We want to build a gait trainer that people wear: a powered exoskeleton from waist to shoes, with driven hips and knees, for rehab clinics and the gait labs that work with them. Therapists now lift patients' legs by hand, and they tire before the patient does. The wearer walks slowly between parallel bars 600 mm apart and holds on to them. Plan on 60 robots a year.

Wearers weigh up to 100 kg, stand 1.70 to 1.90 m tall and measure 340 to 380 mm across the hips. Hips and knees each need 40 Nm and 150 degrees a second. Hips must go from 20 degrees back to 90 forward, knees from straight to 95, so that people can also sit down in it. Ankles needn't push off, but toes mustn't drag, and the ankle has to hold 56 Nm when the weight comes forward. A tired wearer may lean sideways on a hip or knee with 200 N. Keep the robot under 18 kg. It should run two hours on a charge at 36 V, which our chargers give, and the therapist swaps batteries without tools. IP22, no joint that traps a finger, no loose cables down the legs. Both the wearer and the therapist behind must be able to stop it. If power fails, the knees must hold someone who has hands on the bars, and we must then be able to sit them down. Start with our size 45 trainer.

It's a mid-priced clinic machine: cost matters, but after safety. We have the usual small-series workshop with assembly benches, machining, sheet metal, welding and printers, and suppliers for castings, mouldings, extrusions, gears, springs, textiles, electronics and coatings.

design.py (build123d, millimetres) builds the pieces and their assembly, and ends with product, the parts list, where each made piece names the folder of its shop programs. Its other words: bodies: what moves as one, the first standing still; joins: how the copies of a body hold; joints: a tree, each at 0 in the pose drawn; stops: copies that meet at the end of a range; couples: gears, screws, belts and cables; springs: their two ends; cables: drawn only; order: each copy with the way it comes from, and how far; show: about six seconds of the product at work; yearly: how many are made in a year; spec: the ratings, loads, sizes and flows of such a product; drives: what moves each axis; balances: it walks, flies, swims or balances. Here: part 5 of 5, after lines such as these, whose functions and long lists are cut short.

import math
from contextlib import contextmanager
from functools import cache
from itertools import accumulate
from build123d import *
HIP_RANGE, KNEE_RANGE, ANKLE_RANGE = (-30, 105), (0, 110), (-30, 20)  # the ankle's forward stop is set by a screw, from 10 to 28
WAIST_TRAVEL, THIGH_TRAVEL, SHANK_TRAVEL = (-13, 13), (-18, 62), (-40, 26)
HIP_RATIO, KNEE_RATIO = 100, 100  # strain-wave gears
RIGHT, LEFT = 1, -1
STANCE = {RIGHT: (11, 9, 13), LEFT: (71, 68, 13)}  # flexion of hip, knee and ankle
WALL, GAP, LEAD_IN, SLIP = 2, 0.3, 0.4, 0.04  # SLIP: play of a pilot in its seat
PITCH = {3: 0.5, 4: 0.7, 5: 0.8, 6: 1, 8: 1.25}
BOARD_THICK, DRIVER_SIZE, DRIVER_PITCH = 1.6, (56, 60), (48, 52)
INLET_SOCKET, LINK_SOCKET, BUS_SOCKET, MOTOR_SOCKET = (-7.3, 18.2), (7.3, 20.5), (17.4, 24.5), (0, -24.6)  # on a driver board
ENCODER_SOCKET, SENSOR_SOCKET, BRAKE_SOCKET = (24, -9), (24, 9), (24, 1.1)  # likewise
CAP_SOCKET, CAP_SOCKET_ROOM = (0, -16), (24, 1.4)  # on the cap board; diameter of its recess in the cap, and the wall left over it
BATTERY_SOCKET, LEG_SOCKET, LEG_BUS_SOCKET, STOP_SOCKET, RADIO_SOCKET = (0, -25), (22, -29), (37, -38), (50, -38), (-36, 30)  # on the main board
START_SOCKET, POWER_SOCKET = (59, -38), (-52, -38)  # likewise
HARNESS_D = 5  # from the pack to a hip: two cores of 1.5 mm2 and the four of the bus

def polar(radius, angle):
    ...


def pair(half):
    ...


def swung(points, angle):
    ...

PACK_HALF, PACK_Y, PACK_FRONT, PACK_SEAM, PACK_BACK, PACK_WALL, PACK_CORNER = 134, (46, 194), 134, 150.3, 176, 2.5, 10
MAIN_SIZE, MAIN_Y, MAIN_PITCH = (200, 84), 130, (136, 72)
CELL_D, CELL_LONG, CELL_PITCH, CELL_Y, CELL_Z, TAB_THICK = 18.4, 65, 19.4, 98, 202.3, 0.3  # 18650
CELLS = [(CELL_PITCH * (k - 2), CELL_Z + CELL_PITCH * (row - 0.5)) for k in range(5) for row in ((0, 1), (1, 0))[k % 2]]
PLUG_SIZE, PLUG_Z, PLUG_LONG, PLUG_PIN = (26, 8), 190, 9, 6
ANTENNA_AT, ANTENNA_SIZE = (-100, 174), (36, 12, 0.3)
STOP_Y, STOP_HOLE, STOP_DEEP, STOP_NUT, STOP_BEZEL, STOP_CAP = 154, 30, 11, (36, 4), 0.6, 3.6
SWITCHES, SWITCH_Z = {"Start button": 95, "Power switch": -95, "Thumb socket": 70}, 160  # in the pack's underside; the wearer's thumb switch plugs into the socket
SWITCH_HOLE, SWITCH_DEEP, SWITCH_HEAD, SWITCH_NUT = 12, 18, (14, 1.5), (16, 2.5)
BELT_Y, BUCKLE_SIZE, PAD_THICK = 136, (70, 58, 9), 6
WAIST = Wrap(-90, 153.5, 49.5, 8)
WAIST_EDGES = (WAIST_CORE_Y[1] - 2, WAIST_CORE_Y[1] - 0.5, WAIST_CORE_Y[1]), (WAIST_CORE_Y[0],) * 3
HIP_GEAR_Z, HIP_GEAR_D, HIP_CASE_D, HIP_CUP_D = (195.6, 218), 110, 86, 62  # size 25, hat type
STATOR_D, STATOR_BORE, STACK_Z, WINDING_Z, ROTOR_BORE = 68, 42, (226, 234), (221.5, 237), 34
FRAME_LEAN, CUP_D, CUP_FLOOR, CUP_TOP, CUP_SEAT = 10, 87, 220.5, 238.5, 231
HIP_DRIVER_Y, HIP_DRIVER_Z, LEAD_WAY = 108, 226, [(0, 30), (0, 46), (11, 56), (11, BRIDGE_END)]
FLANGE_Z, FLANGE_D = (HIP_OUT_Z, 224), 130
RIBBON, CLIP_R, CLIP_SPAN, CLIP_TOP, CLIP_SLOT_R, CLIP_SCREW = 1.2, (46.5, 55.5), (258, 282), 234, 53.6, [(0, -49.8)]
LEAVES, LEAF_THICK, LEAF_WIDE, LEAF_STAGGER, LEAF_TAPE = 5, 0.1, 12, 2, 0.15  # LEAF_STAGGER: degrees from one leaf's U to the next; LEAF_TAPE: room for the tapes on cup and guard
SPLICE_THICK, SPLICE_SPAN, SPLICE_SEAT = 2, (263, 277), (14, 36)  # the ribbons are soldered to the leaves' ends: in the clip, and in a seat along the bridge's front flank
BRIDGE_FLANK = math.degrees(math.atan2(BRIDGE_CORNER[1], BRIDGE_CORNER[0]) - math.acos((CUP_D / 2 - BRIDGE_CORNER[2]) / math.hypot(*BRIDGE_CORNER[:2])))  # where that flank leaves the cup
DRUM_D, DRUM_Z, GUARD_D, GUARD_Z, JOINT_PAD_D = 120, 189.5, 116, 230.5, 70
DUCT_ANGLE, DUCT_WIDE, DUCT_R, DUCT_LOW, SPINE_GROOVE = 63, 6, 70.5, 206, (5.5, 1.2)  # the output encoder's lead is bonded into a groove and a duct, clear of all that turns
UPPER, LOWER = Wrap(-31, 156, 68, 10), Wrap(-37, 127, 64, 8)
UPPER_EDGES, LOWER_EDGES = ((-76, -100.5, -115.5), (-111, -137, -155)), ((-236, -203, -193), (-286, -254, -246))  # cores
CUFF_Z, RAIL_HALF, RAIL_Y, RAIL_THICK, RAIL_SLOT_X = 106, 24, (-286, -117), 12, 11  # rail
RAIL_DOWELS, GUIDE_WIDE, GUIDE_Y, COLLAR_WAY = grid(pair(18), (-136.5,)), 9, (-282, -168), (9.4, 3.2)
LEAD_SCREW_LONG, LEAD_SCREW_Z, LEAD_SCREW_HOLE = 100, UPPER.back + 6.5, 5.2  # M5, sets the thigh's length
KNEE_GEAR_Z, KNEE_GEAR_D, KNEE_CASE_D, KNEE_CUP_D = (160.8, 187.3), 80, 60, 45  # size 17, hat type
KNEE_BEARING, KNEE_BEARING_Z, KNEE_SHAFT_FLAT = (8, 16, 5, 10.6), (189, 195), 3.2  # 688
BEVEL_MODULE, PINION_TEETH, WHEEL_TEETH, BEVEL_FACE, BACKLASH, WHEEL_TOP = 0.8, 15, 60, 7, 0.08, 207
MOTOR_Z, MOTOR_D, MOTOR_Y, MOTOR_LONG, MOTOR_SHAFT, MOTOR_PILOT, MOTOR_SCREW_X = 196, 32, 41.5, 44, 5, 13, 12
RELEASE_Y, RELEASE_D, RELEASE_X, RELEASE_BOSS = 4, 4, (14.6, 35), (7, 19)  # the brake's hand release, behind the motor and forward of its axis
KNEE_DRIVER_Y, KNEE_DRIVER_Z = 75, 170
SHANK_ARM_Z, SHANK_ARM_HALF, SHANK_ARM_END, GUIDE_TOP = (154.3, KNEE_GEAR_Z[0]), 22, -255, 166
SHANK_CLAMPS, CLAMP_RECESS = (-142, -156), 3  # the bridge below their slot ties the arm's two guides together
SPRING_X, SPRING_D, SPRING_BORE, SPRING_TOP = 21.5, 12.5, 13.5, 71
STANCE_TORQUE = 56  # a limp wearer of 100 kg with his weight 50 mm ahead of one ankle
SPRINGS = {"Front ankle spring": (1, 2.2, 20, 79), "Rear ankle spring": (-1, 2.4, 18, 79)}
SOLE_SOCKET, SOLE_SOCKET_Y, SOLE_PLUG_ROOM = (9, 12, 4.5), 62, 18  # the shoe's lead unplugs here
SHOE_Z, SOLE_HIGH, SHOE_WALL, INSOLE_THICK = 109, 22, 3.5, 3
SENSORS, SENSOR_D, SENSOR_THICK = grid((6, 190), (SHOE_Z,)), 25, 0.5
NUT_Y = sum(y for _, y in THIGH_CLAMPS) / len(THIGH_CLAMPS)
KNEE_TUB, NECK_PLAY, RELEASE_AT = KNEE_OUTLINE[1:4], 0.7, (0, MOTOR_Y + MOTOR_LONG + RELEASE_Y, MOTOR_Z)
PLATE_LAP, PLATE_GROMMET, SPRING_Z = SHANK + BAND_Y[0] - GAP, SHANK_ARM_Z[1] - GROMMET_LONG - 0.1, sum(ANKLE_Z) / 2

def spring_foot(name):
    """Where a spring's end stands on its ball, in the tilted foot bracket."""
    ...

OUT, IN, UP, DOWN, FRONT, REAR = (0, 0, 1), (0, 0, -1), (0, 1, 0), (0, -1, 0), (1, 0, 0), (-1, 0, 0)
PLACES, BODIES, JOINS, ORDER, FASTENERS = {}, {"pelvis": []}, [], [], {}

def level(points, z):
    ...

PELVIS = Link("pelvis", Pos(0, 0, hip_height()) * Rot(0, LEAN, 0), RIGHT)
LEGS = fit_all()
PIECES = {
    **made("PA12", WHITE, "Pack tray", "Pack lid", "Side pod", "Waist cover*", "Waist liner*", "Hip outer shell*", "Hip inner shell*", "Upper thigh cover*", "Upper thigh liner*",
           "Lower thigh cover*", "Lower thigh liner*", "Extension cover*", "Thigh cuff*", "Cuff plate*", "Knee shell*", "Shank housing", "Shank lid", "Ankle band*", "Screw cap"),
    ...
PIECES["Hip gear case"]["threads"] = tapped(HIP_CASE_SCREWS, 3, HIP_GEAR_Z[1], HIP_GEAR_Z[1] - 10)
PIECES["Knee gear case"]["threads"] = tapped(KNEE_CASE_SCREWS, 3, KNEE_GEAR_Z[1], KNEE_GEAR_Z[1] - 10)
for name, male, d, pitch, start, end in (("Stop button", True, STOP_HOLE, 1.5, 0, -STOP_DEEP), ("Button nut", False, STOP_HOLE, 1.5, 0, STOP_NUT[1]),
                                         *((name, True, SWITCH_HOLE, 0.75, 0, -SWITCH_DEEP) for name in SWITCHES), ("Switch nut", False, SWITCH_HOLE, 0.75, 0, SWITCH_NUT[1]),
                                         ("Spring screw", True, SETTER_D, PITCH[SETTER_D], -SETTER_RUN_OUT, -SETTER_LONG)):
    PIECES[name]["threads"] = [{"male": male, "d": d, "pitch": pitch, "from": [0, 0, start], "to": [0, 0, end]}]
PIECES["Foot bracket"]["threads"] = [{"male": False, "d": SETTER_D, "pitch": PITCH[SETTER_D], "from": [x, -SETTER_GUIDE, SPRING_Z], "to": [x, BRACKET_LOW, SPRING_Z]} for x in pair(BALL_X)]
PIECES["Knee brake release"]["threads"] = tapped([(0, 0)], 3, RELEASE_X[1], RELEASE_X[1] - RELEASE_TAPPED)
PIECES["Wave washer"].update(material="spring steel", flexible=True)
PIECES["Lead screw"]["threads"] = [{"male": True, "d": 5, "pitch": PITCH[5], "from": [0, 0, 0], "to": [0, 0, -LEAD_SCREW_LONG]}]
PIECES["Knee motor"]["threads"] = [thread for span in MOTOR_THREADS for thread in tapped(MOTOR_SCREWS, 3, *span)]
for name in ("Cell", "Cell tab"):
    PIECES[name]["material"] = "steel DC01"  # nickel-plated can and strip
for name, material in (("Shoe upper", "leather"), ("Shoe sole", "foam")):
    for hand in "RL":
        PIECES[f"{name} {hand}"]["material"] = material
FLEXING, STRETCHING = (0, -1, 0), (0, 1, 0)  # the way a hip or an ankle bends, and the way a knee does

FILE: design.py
def leg_joints(leg):
    name, (hip, knee, ankle) = leg.name, STANCE[leg.side]

    def joint(what, kind, on, moves, at, axis, span=None, pose=0, **more):
        return {"name": f"{name} {what}", "type": kind, "on": on.body, "moves": moves.body, "at": at, "axis": axis, **({"range": [end - pose for end in span]} if span else {}), **more}

    return [
        joint("waist width", "slide", leg.pelvis, leg.hip, leg.hip.point(-WAIST.back, BELT_Y, 70), leg.hip.way(OUT), WAIST_TRAVEL, holds_by=[leg.waist_core, leg.back_plate]),
        joint("hip", "hinge", leg.hip, leg.upper, leg.hip.point(0, 0, sum(HIP_GEAR_Z) / 2), FLEXING, HIP_RANGE, hip),
        joint("hip rotor", "hinge", leg.hip, leg.rotor, leg.hip.point(0, 0, sum(STACK_Z) / 2), FLEXING),
        joint("thigh length", "slide", leg.upper, leg.lower, leg.upper.point(-UPPER.back, NUT_Y, CUFF_Z), leg.upper.way(DOWN), THIGH_TRAVEL, holds_by=[leg.nut, leg.rail], lifted=True),
        joint("thigh screw", "hinge", leg.upper, leg.spindle, leg.upper.point(-LEAD_SCREW_Z, GUIDE_Y[0], CUFF_Z), leg.upper.way(UP), [end * 360 / PITCH[5] for end in THIGH_TRAVEL],
              holds_by=[leg.lead_screw, leg.slide_nut], lifted=True),
        joint("knee", "hinge", leg.lower, leg.shank, leg.knee.point(0, 0, sum(KNEE_GEAR_Z) / 2), STRETCHING, KNEE_RANGE, knee),
        joint("knee shaft", "hinge", leg.lower, leg.wheel, leg.knee.point(0, 0, KNEE_BEARING_Z[1]), STRETCHING),
        joint("knee rotor", "hinge", leg.lower, leg.pinion, leg.knee.point(0, MOTOR_Y, MOTOR_Z), leg.knee.way(UP)),
        joint("brake release", "hinge", leg.lower, leg.release, leg.knee.point(RELEASE_BOSS[1], *RELEASE_AT[1:]), leg.knee.way(FRONT), holds_by=leg.brake[::-2]),
        joint("shank length", "slide", leg.shank, leg.strut, leg.shank.point(0, sum(SHANK_CLAMPS) / 2, SHANK_ARM_Z[1]), leg.shank.way(DOWN), SHANK_TRAVEL, holds_by=[leg.bar, leg.arm], lifted=True),
        joint("ankle", "hinge", leg.strut, leg.foot, leg.ankle.point(0, 0, SPRING_Z), FLEXING, ANKLE_RANGE, ankle, holds_by="load", lifted=True),
    ]


def leg_stops(leg):
    hip, knee, ankle = STANCE[leg.side]
    meetings = [("hip", [end - hip for end in HIP_RANGE], [(leg.flange, leg.hip_pin)] * 2), ("knee", [end - knee for end in KNEE_RANGE], [(leg.knee_stop, leg.knee_frame)] * 2),
                ("ankle", [end - ankle for end in ANKLE_RANGE], [(leg.bracket, leg.plate), (leg.setters[1], leg.stop_pin)]), ("waist width", WAIST_TRAVEL, [(leg.waist_core, leg.waist_stops[0])] * 2),
                ("thigh length", THIGH_TRAVEL, [(screw, leg.rail) for screw in leg.thigh_stops[:2]]), ("shank length", SHANK_TRAVEL, [(screw, leg.arm) for screw in leg.shank_stops])]
    return [{"joint": f"{leg.name} {what}", "at": end, "between": list(two)} for what, ends, pairs in meetings for end, two in zip(ends, pairs)]


def leg_couples(leg):
    name = leg.name
    return [{"follows": f"{name} hip rotor", "drive": f"{name} hip", "ratio": -HIP_RATIO, "between": leg.hip_gear, "unit": True},
            {"follows": f"{name} knee shaft", "drive": f"{name} knee", "ratio": -KNEE_RATIO, "between": leg.knee_gear, "unit": True},
            {"follows": f"{name} knee rotor", "drive": f"{name} knee shaft", "ratio": leg.side * WHEEL_TEETH / PINION_TEETH, "between": leg.bevels},
            {"follows": f"{name} thigh length", "drive": f"{name} thigh screw", "ratio": PITCH[5] / 360, "between": [leg.slide_nut, leg.lead_screw]}]


def leg_springs(leg):
    return [{"copy": spring, "from": [leg.ankle.body, leg.ankle.point(x, SPRING_TOP, SPRING_Z)], "to": [leg.foot.body, leg.ankle.point(x, y, SPRING_Z)]}
            for spring, (x, y) in zip(leg.springs, map(spring_foot, SPRINGS))]


def cable(d, finish, *runs):
    """A cable through runs of points, each run fast to one link."""
    spots = [(link.body, link.point(*point)) for link, points in runs for point in points]
    ways = [(spots[min(k + 1, len(spots) - 1)][1] - at).normalized() if k == 0 else (at - spots[k - 1][1]).normalized() + ((spots[k + 1][1] - at).normalized() if k + 1 < len(spots) else Vector())
            for k, (_, at) in enumerate(spots)]
    return {"d": d, "finish": finish, "through": [[body, at, way.normalized()] for (body, at), way in zip(spots, ways)]}


def beside_core(wrap, heights, offset, shares):
    return [tuple(wrap.point(wrap.x + (wrap.end - wrap.x) * share, wrap.edge(heights, share) + offset, wrap.thick / 2)) for share in shares]


def socket_of(place, side, middle, z):
    """Where a lead enters a socket, on a board whose middle stands at a height."""
    return side * place[0], middle + place[1], z


LEAF_Z = FLANGE_Z[1] + WALL + LEAF_WIDE / 2


def on_flank(out, along):
    return *swung([(CUP_D / 2 + out, along)], BRIDGE_FLANK)[0], LEAF_Z


FIXED_SPLICE, MOVING_SPLICE = on_flank(0, sum(SPLICE_SEAT) / 2), (0, -CLIP_SLOT_R, LEAF_Z)


def hip_leaf(leg, layer):
    """A leaf lies along the motor's cup, turns back in a U and lies along the guard to the clip; the U rolls with about half the hip's turn."""
    # The leaves are taped to the cup as far round as its lowest point, which no U reaches; the guard is lined with PTFE tape
    flexion, lift = STANCE[leg.side][0], LEAF_TAPE + (layer + 0.5) * LEAF_THICK
    inner, outer, mouth = CUP_D / 2 + lift, GUARD_D / 2 - WALL - lift, CLIP_SLOT_R + ((LEAVES - 1) / 2 - layer) * LEAF_THICK
    turn, clip, bend = 182 + layer * LEAF_STAGGER + (flexion - HIP_RANGE[0]) * outer / (inner + outer), CLIP_SPAN[0] + flexion, (outer - inner) / 2
    start = 360 + FRAME_LEAN + BRIDGE_FLANK
    lying = [polar(inner, start + (turn - start) * k / 12) for k in range(13)]
    back = swung([(inner + bend + x, y) for x, y in (polar(bend, angle) for angle in range(195, 360, 30))], turn)
    leaving = [polar(outer, turn + (clip - 20 - turn) * k / 6) for k in range(7)]
    return cable(LEAF_THICK, "black plastic", (leg.frame, [FIXED_SPLICE, on_flank(lift, SPLICE_SEAT[0])]), (leg.hip, level(lying + back + leaving, LEAF_Z)),
                 (leg.upper, [(*polar(mouth, CLIP_SPAN[0]), LEAF_Z), MOVING_SPLICE]))


def knee_coil(flexion):
    """The sole's flat lead lies round the encoder like a watch spring, which winds closer as the knee bends."""
    sweep = 540 + flexion
    middle = math.degrees(105 / sweep)
    return [(*polar(middle + 1.2 * (k / 16 - 0.5), 60 - (sweep - 60) * k / 16), 156.3) for k in range(17)]


def leg_cables(leg):
    _, knee, _ = STANCE[leg.side]
    at_hip, at_knee = (HIP_DRIVER_Y, HIP_DRIVER_Z + BOARD_THICK + 2.2), (KNEE_DRIVER_Y, KNEE_DRIVER_Z - BOARD_THICK - 2.2)
    turn, mouth, phases = (0, 0.25, 0.5, 0.75, 1), (LINK_SOCKET[0], LINK_SOCKET[1] + 4), (0, MOTOR_SOCKET[1] - 3)
    inlet, link = leg.side * INLET_SOCKET[0], leg.side * LINK_SOCKET[0]  # the left leg's boards are the right one's, so these two change places
    coil = knee_coil(knee)
    jacket = [(leg.pelvis, [(-161, 65, 28), (-153.5, 57.5, 41), (-146, 57, 58), (-143, 62, 77), (-143, 77, 91)]),
              (leg.hip, [(-144.3, 89.5, 106), (-144.5, 92.5, 125), *beside_core(WAIST, WAIST_EDGES[1], -5.5, turn[::-1]), (-77, 90.5, 207.6), (-65, 90, 207.7), (-56, 90.2, 211), (-51.5, 92, 219.5), (-51, 100, 228), (-52.5, 114, 232)]),
              (leg.frame, [(-35, 135, 232.5), (-32, 149, 232)])]
    to_loop = [(30, 140, 234), (35.5, 124, 234), (36.5, 96, 234), (32.5, 66, 234), on_flank(RIBBON, SPLICE_SEAT[1]), FIXED_SPLICE]  # 8 wide: four cores of 0.5 mm2 and the four of the bus
    flat = [(leg.upper, [MOVING_SPLICE, (*polar(CLIP_SLOT_R, CLIP_SPAN[1]), 230), (*polar(54, 289), 228.3), (26, -50, 227.3), (36, -54, 227.5), (39.5, -63, 228), (34, -74, 228), (18, -86, 228), (-6, -101, 228), *beside_core(UPPER, UPPER_EDGES[1], -3.5, turn[:4]),
                         (-105, -158, 158), (-108, -158, 146), (-114, -158, 137.5), (-122, -159, 132.5), (-127.5, -161, 123), (-129, -163, 106), (-130, -174, 89), (-130, -192, 87)]),
            (leg.lower, [(-129, -204, 100), (-128.5, -200, 118), (-123, -193, 132), (-108, -189.5, 141), *beside_core(LOWER, LOWER_EDGES[0], 4.5, (0.7, 0.5, 0.25, 0)),
                         (-10, -249.5, 195), (10, -263, 195), (18, -279, 195), (19.5, -310, 195)]),
            (leg.knee, [(19.5, 112, 195), (21, 104, 193.2), (23.5, 97, 192.2), (24.5, 86, 192.2), (29, 79, 192.2), (32.5, 77, 188), (33, 76, 178), (31, 81, 166), (26, 91, 161)])]
    to_brake = [(-33, 89, 191), (-34, 87, 180), (-33, 84, 167), (-28, 79, 162), socket_of(BRAKE_SOCKET, -1, *at_knee)]
    duct = [(*polar(r, angle), z) for r, angle, z in ((8, 90, 190.7), (30, 90, 190.7), (54, 90, 190.7), (56.8, 90, 191.5), (57.5, 89, 194), (57.5, 82, 197), (57.5, 76, 198.5), (57.5, 70, 200), (57.5, 64, 203),
                                                      (58.4, DUCT_ANGLE, 206.8), (64, DUCT_ANGLE, 210.5), (69, DUCT_ANGLE, 214), (70, DUCT_ANGLE, 216.5))]
    return [
        cable(HARNESS_D, "black rubber", (leg.pelvis, [(-163, MAIN_Y + LEG_SOCKET[1] - 15, LEG_SOCKET[0]), (-163, 77, 22.5)]), *jacket,  # main board to hip driver
              (leg.frame, [(-25, 162, 231.5), (inlet - 9, 165, 231), (inlet - 1, 158, 230.4), (inlet, 150, 230.2), (inlet, HIP_DRIVER_Y + DRIVER_SIZE[1] / 2 + 1.3, 230.2)])),
        cable(1.8, "grey rubber", (leg.pelvis, [(-162.5, MAIN_Y + LEG_BUS_SOCKET[1] - 3, LEG_BUS_SOCKET[0]), (-162.5, 82, 36), (-162.5, 73, 31)]), *jacket,  # logic, bus and permit line, inside the same jacket
              (leg.frame, [(-24, 151, 232), (-18.5, 143, 232.5), socket_of(BUS_SOCKET, -1, *at_hip)])),
        cable(RIBBON, "black rubber", (leg.frame, [socket_of(mouth, leg.side, *at_hip), (link, 139, 231.5), (link + 3, 143, 235.5), (19, 145, 235.5), *to_loop])),  # hip driver to the hip's loop: the knee's power
        cable(0.8, "grey rubber", (leg.frame, [socket_of(BUS_SOCKET, 1, *at_hip), (18.5, 135, 234.5), (24, 141, 235), *to_loop])),  # and its logic, bus and permit line
        *(hip_leaf(leg, layer) for layer in range(LEAVES)),  # the loop, from the walls inward: two leaves of ground and two of 36 V, each one track 11 wide, and one with the four tracks of the bus
        cable(RIBBON, "black rubber", *flat, (leg.knee, [(21, 99, 160), (8 - link, 105, 160.5), (2 - link, 106, 164), socket_of(mouth, -leg.side, *at_knee)])),  # the loop to the knee driver: power
        cable(0.8, "grey rubber", *flat, (leg.knee, [(20, 97.5, 161.5), socket_of(BUS_SOCKET, 1, *at_knee)])),  # and logic, bus and permit line
        cable(RIBBON, "red rubber", (leg.frame, [(0, 33, 234.5), (1, 45, 234.3), (10, 57, 234), (10.5, 69, 234), (7.5, 75.5, 233.3), socket_of(phases, 1, *at_hip)])),  # hip motor phases, flat
        cable(1, "white plastic", (leg.frame, [(-1, 33, 233.5), (-1.5, 45, 233.5), (-10.5, 57, 233.5), (-11.5, 72, 233.8), (-16, 90, 235), (-21, 104, 234.5), socket_of(BRAKE_SOCKET, -1, *at_hip)])),  # hip motor's thermistor
        cable(0.6, "grey plastic", (leg.frame, [(0, CAP_SOCKET[1] + 3, 246), (-2, -7, 245.6), (-14, 3, 245.3), (-19, 20, 245.3), (-18.5, 36, 245.3), (-17, 45.6, 245.2), (-17.5, 47.3, 242), (-18, 48.5, 238.2),
                                                (-19, 54, 237.4), (-20, 74, 237.4), (-22, 90, 236), socket_of(ENCODER_SOCKET, -1, *at_hip)])),  # cap board: eight crimped wires side by side, JST SH at both ends
        cable(0.5, "grey plastic", (leg.frame, [*duct, (33.5, 68, 218.5), (34, 78, 222), (33, 90, 229), (28, 96, 233), socket_of(ENCODER_SOCKET, 1, *at_hip)])),  # hip output encoder, flat
        cable(RIBBON, "red rubber", (leg.knee, [(-16, 79, 196), (-24.5, 78, 195.5), (-31.5, 75.5, 190), (-33, 72, 180), (-32, 66, 167), (-25, 57, 160.5), (-14, 45, 161.5), (-5, 42.3, 165), socket_of(phases, 1, *at_knee)])),  # knee motor phases, flat
        cable(1.5, "grey rubber", (leg.knee, [(-16, 83, 198), (-25, 83, 198), (-33, 82, 192), (-34, 80, 180), (-33, 76, 167), (-28, 70, 162), socket_of(ENCODER_SOCKET, -1, *at_knee)])),  # knee motor encoder
        cable(1.5, "blue rubber", (leg.knee, [(-16, 93, 197), (-25, 92, 197), *to_brake])),  # knee brake
        cable(1, "white plastic", (leg.knee, [(-15, 84, 201.5), (-25, 87, 200), *to_brake])),  # knee motor's thermistor, in the brake's plug
        cable(0.5, "grey plastic", (leg.knee, [(2, 8, 153.4), (2, 24, 153.3), (2, 40, 153.4), (8, 48, 155), (21, 57, 160), socket_of(ENCODER_SOCKET, 1, *at_knee)])),  # knee output encoder, flat
        cable(0.5, "grey plastic", (leg.knee, [socket_of(SENSOR_SOCKET, 1, *at_knee), (20, 74, 160), (6, 55, 156), (-2, 42, 153.5), (-2.5, 28, 153.3), (-3, 16, 153.4), (-1.5, 11.3, 154.6), *coil[:9]]),  # sole sensors, flat
              (leg.shank.moved(flexion=knee), coil[9:]),
              (leg.shank, [(0.8, -12, 155.2), (0, -17, 155), (0, -30, 155), (0, -45, 155), (0, -49.5, 155), (0, -51.5, 157.2), (0, -52, 161), (0, -56, 166), (0, -74, 174), (0, -92, 178), (-5, -104, 178.2), (-12, -118, 180),
                           (-18, -140, 181), (-17, -180, 181), (-2, -194, 182), (14, -180, 181), (16, -140, 181), (12, -124, 179)]),
              (leg.strut, [(9.5, -118, 170), (9.5, -124, 164.5), (9.5, -133, 163), (9.5, -145, 163), (9.5, -220, 163), (9.5, -308, 163), (7.5, -317, 163), (0, -319, 163), (-38, -319, 163), (-41.5, -319, 161),
                           (-42, -319, 153), (-42, -321, 150.9), (-42, -326, 150.4)]),
              (leg.ankle, [(0, 100, 150.6), (0, SOLE_SOCKET_Y + SOLE_SOCKET[1] / 2, 151)])),
        cable(0.5, "grey plastic", (leg.ankle, [(0, SOLE_SOCKET_Y - SOLE_SOCKET[1] / 2, 151), (0, 34, 150.6), (0, 22, 147.5), (0, 12, 145.3), (0, 3, 144.6)]),  # the shoe's own lead, flat and sheathed
              (leg.foot, [(0, -5, 143.6), (0, -12, 142.2), (0, -26, 142.2), (0, -32.5, 141.6), (0.3, -35.2, 139.8), (1, -35.6, 136), (3.7, -35.6, 124), (6.3, -35.4, SHOE_Z + 3)])),
        cable(0.5, "grey plastic", (leg.foot, [(7, -35.5, SHOE_Z), (100, -35.5, SHOE_Z), (SENSORS[1][0] - 6, -35, SHOE_Z)])),  # toe sensor, flat
    ]


def pack_cables():
    def lead(d, colour, *points):
        return cable(d, f"{colour} rubber", (PELVIS, [(-z, y, x) for x, y, z in points]))

    (x0, z0), (x1, z1), top = CELLS[0], CELLS[-1], CELL_Y + CELL_LONG
    return [
        lead(3, "red", (x0, top, z0), (x0 + 2.5, top + 7, z0 - 0.5), (-30, 175.5, 190), (-21, 178, 186)),  # cells to protection board
        lead(3, "black", (x1, top, z1), (x1 - 1, top + 8, z1 - 4.5), (34, 176.5, 197), (26, 177, 186)),
        *[lead(3, colour, *[(side * x, y, z) for x, y, z in ((10, 176, 186), (12, 175, 197), (22, 173, 214), (25, 162, 225.5), (22, 130, 225), (17, 101, 225), (11, 93, 214), (9, 95, 202), (9, 94.8, 194), (9, 91, PLUG_Z))])
          for side, colour in ((RIGHT, "black"), (LEFT, "red"))],  # to the battery's socket
        lead(0.5, "grey", (38, 176, 186), (38, 172, 196), (33, top + 2, CELL_Z), *[(x, top + 0.6, CELL_Z) for x in (24, 0, -40)], (-49, top + 0.6, CELL_Z), *[(-51.5, y, CELL_Z) for y in (top - 3, top - 8, CELL_Y + 8, CELL_Y + 3)],
             *[(x, CELL_Y - 0.6, CELL_Z) for x in (-49, -40, 0, x1)]),  # flat balancing lead, with a tap to each tab and the thermistor
        *[lead(1.2, "yellow", (x, STOP_Y - STOP_HOLE / 2, 225), (x, 120, 225), (x, 98, 224.5), (x, 93, 214), (x, 94.5, 200), (x, 94, 193), (x, 91, PLUG_Z)) for x in pair(3)],  # stop button
        *[lead(3, colour, (x, 73, PLUG_Z), (x, 68, 187.5), (x, 66, 180), (x, 68.5, 171), (x / 2, 78, 165.5), (x / 2.5, MAIN_Y + BATTERY_SOCKET[1] - 4, 164)) for x, colour in ((-9, "red"), (9, "black"))],  # plug to main board
        lead(2, "yellow", (0, 73, PLUG_Z), (0.5, 68.5, 187.5), (2, 68, 180), (5, 72, 173), (18, 76, 169.5), (36, 77, 167), (49, 82, 163.5), socket_of(STOP_SOCKET, 1, MAIN_Y, 162.5)),
        *[lead(2, colour, (x, PACK_Y[0] + SWITCH_DEEP, SWITCH_Z), (0.97 * x, 72, 161), (0.8 * x, 77, 162), (1.06 * place[0], 81, 162.5), socket_of(place, 1, MAIN_Y, 162.5))
          for x, place, colour in zip(SWITCHES.values(), (START_SOCKET, POWER_SOCKET, STOP_SOCKET), ("green", "red", "yellow"))],  # start button, power switch and thumb socket, the last in the stop button's plug
        lead(1.1, "black", socket_of(RADIO_SOCKET, 1, MAIN_Y, 163.8), (-55, 163, 167), (-68, 170, 171), (ANTENNA_AT[0] + ANTENNA_SIZE[0] / 2, ANTENNA_AT[1], 172.5)),  # antenna
    ]


def gait(right, left, seconds=0.75):
    """One phase of a step: flexion of hip, knee and ankle on each side."""
    return {"move": {f"{leg.name} {what}": angle - pose for leg, angles in zip(LEGS, (right, left)) for what, angle, pose in zip(("hip", "knee", "ankle"), angles, STANCE[leg.side])}, "seconds": seconds}


RATED = 40  # N m at hip and knee
HEEL_STRIKE, PUSH_OFF, TOE_OFF, LOADED = (42, 6, 0), (0, 14, 16), (20, 64, -12), (24, 12, 4)

product = {
    "name": "Lower limb rehabilitation exoskeleton",
    "yearly": 60,
    "pieces": PIECES,
    "bodies": BODIES,
    "joins": JOINS,
    "joints": [joint for leg in LEGS for joint in leg_joints(leg)],
    "stops": [stop for leg in LEGS for stop in leg_stops(leg)],
    "couples": [couple for leg in LEGS for couple in leg_couples(leg)],
    "springs": [spring for leg in LEGS for spring in leg_springs(leg)],
    # Hip: 0.6 Nm x 100 x 0.72 = 43 Nm, 3600 rpm / 100 = 216 deg/s. Knee: 0.15 Nm x 400 x 0.72 x 0.97 = 42 Nm, 13000 rpm / 400 = 195 deg/s. The drivers limit the peak.
    # The limp leg of a 100 kg wearer asks 36 Nm of the hip at heel strike, and 11 Nm more to speed up at 48 steps a minute.
    # In stance the drives assist a wearer who bears on the bars, in a harness on an overhead rail: alone, a knee holds his whole weight only up to 14 degrees.
    "drives": [{"joint": f"{leg.name} {what}", "by": by, "rated": RATED, "peak": 60, "speed": 190, "brake": what == "knee"}
               for leg in LEGS for what, by in (("hip", [leg.stator, leg.magnets]), ("knee", leg.knee_motor))],
    # Rails:   36 V battery, ten 18650 cells of 3 Ah in series, 30 A (45 A for 10 s), through its protection board and its socket to the main board.
    #          It is charged off the robot, through the same socket.
    #          36 V drives, 12 A a leg at the rating and 18 A at the peak, each behind a 15 A fuse, a relay and a transistor on the main board, through XT30 plugs (15 A, 30 A peak) and 1.5 mm2.
    #          The hip driver hands on the knee's 6 A (9 A peak) through a 10 A fuse, Pico-Lock plugs (13 A) and 2 x 0.5 mm2 a pole (two flex leaves in the hip's loop). Each brake has a 0.5 A fuse.
    #          36 V logic, 0.4 A, behind a 1 A fuse and the power switch; main board and drivers make their 12 V (relays, gates) and 3.3 V from it.
    # Stop:    a 12 V permit line holds itself up through the stop button and the wearer's thumb switch, and only the start button raises it. The stop button, the thumb switch or its pulled plug, either hip key,
    #          any driver's 65 C switch or the controller drops it. That opens the legs' transistors and relays, and on every driver, past its firmware,
    #          turns the bridge off, closes the winding short and lets the brake fall in.
    # Bus:     one harness a leg (drives, ground, logic, CAN, permit) from the main board to the hip driver, and a flat one on to the knee driver. The antenna's lead goes to the radio.
    # Hip:     motor phases, motor thermistor, cap board (rotor encoder, touch key, light) and output encoder go to the hip driver.
    # Knee:    motor phases, motor encoder, motor thermistor, brake (lifted at 24 V, held at 12 V and 1.3 W), output encoder and the sole's two sensors go to the knee driver.
    # Heat:    each driver reads its winding and its frame, lowers the torque from 45 C at the frame and ends the session at 50 C. No fans.
    # Without power the knee brakes fall in (0.14 Nm x 400 = 56 Nm), and each driver's winding short closes, so that a hip sinks slowly.
    # A quarter turn of its knob frees a knee, which then sinks likewise, so that the wearer can be sat down; the controller tries both brakes at each start.
    "cables": [*(one for leg in LEGS for one in leg_cables(leg)), *pack_cables()],
    "order": ORDER,
    "show": [gait(PUSH_OFF, HEEL_STRIKE), gait(TOE_OFF, LOADED), gait(STANCE[LEFT], STANCE[RIGHT]), gait(HEEL_STRIKE, PUSH_OFF), gait(LOADED, TOE_OFF),
             gait(STANCE[RIGHT], (95, 95, 5), 1.2), gait(STANCE[RIGHT], STANCE[LEFT], 1)],
    "balances": True,  # it is worn: the wearer keeps the balance, on the bars and in a harness on an overhead rail, and it does not stand alone
    # Vents and the joints' slots keep a finger out; drips are kept off by lacquered boards and sealed gears and bearings, not by the covers
    "spec": {"grams": 16500, "volts": 36, "run_hours": 2, "ip": 22,
             "loads": [{"joint": f"right {what}", "newton_metres": torque} for what, torque in (("hip", RATED), ("knee", RATED), ("ankle", STANCE_TORQUE))]},
}
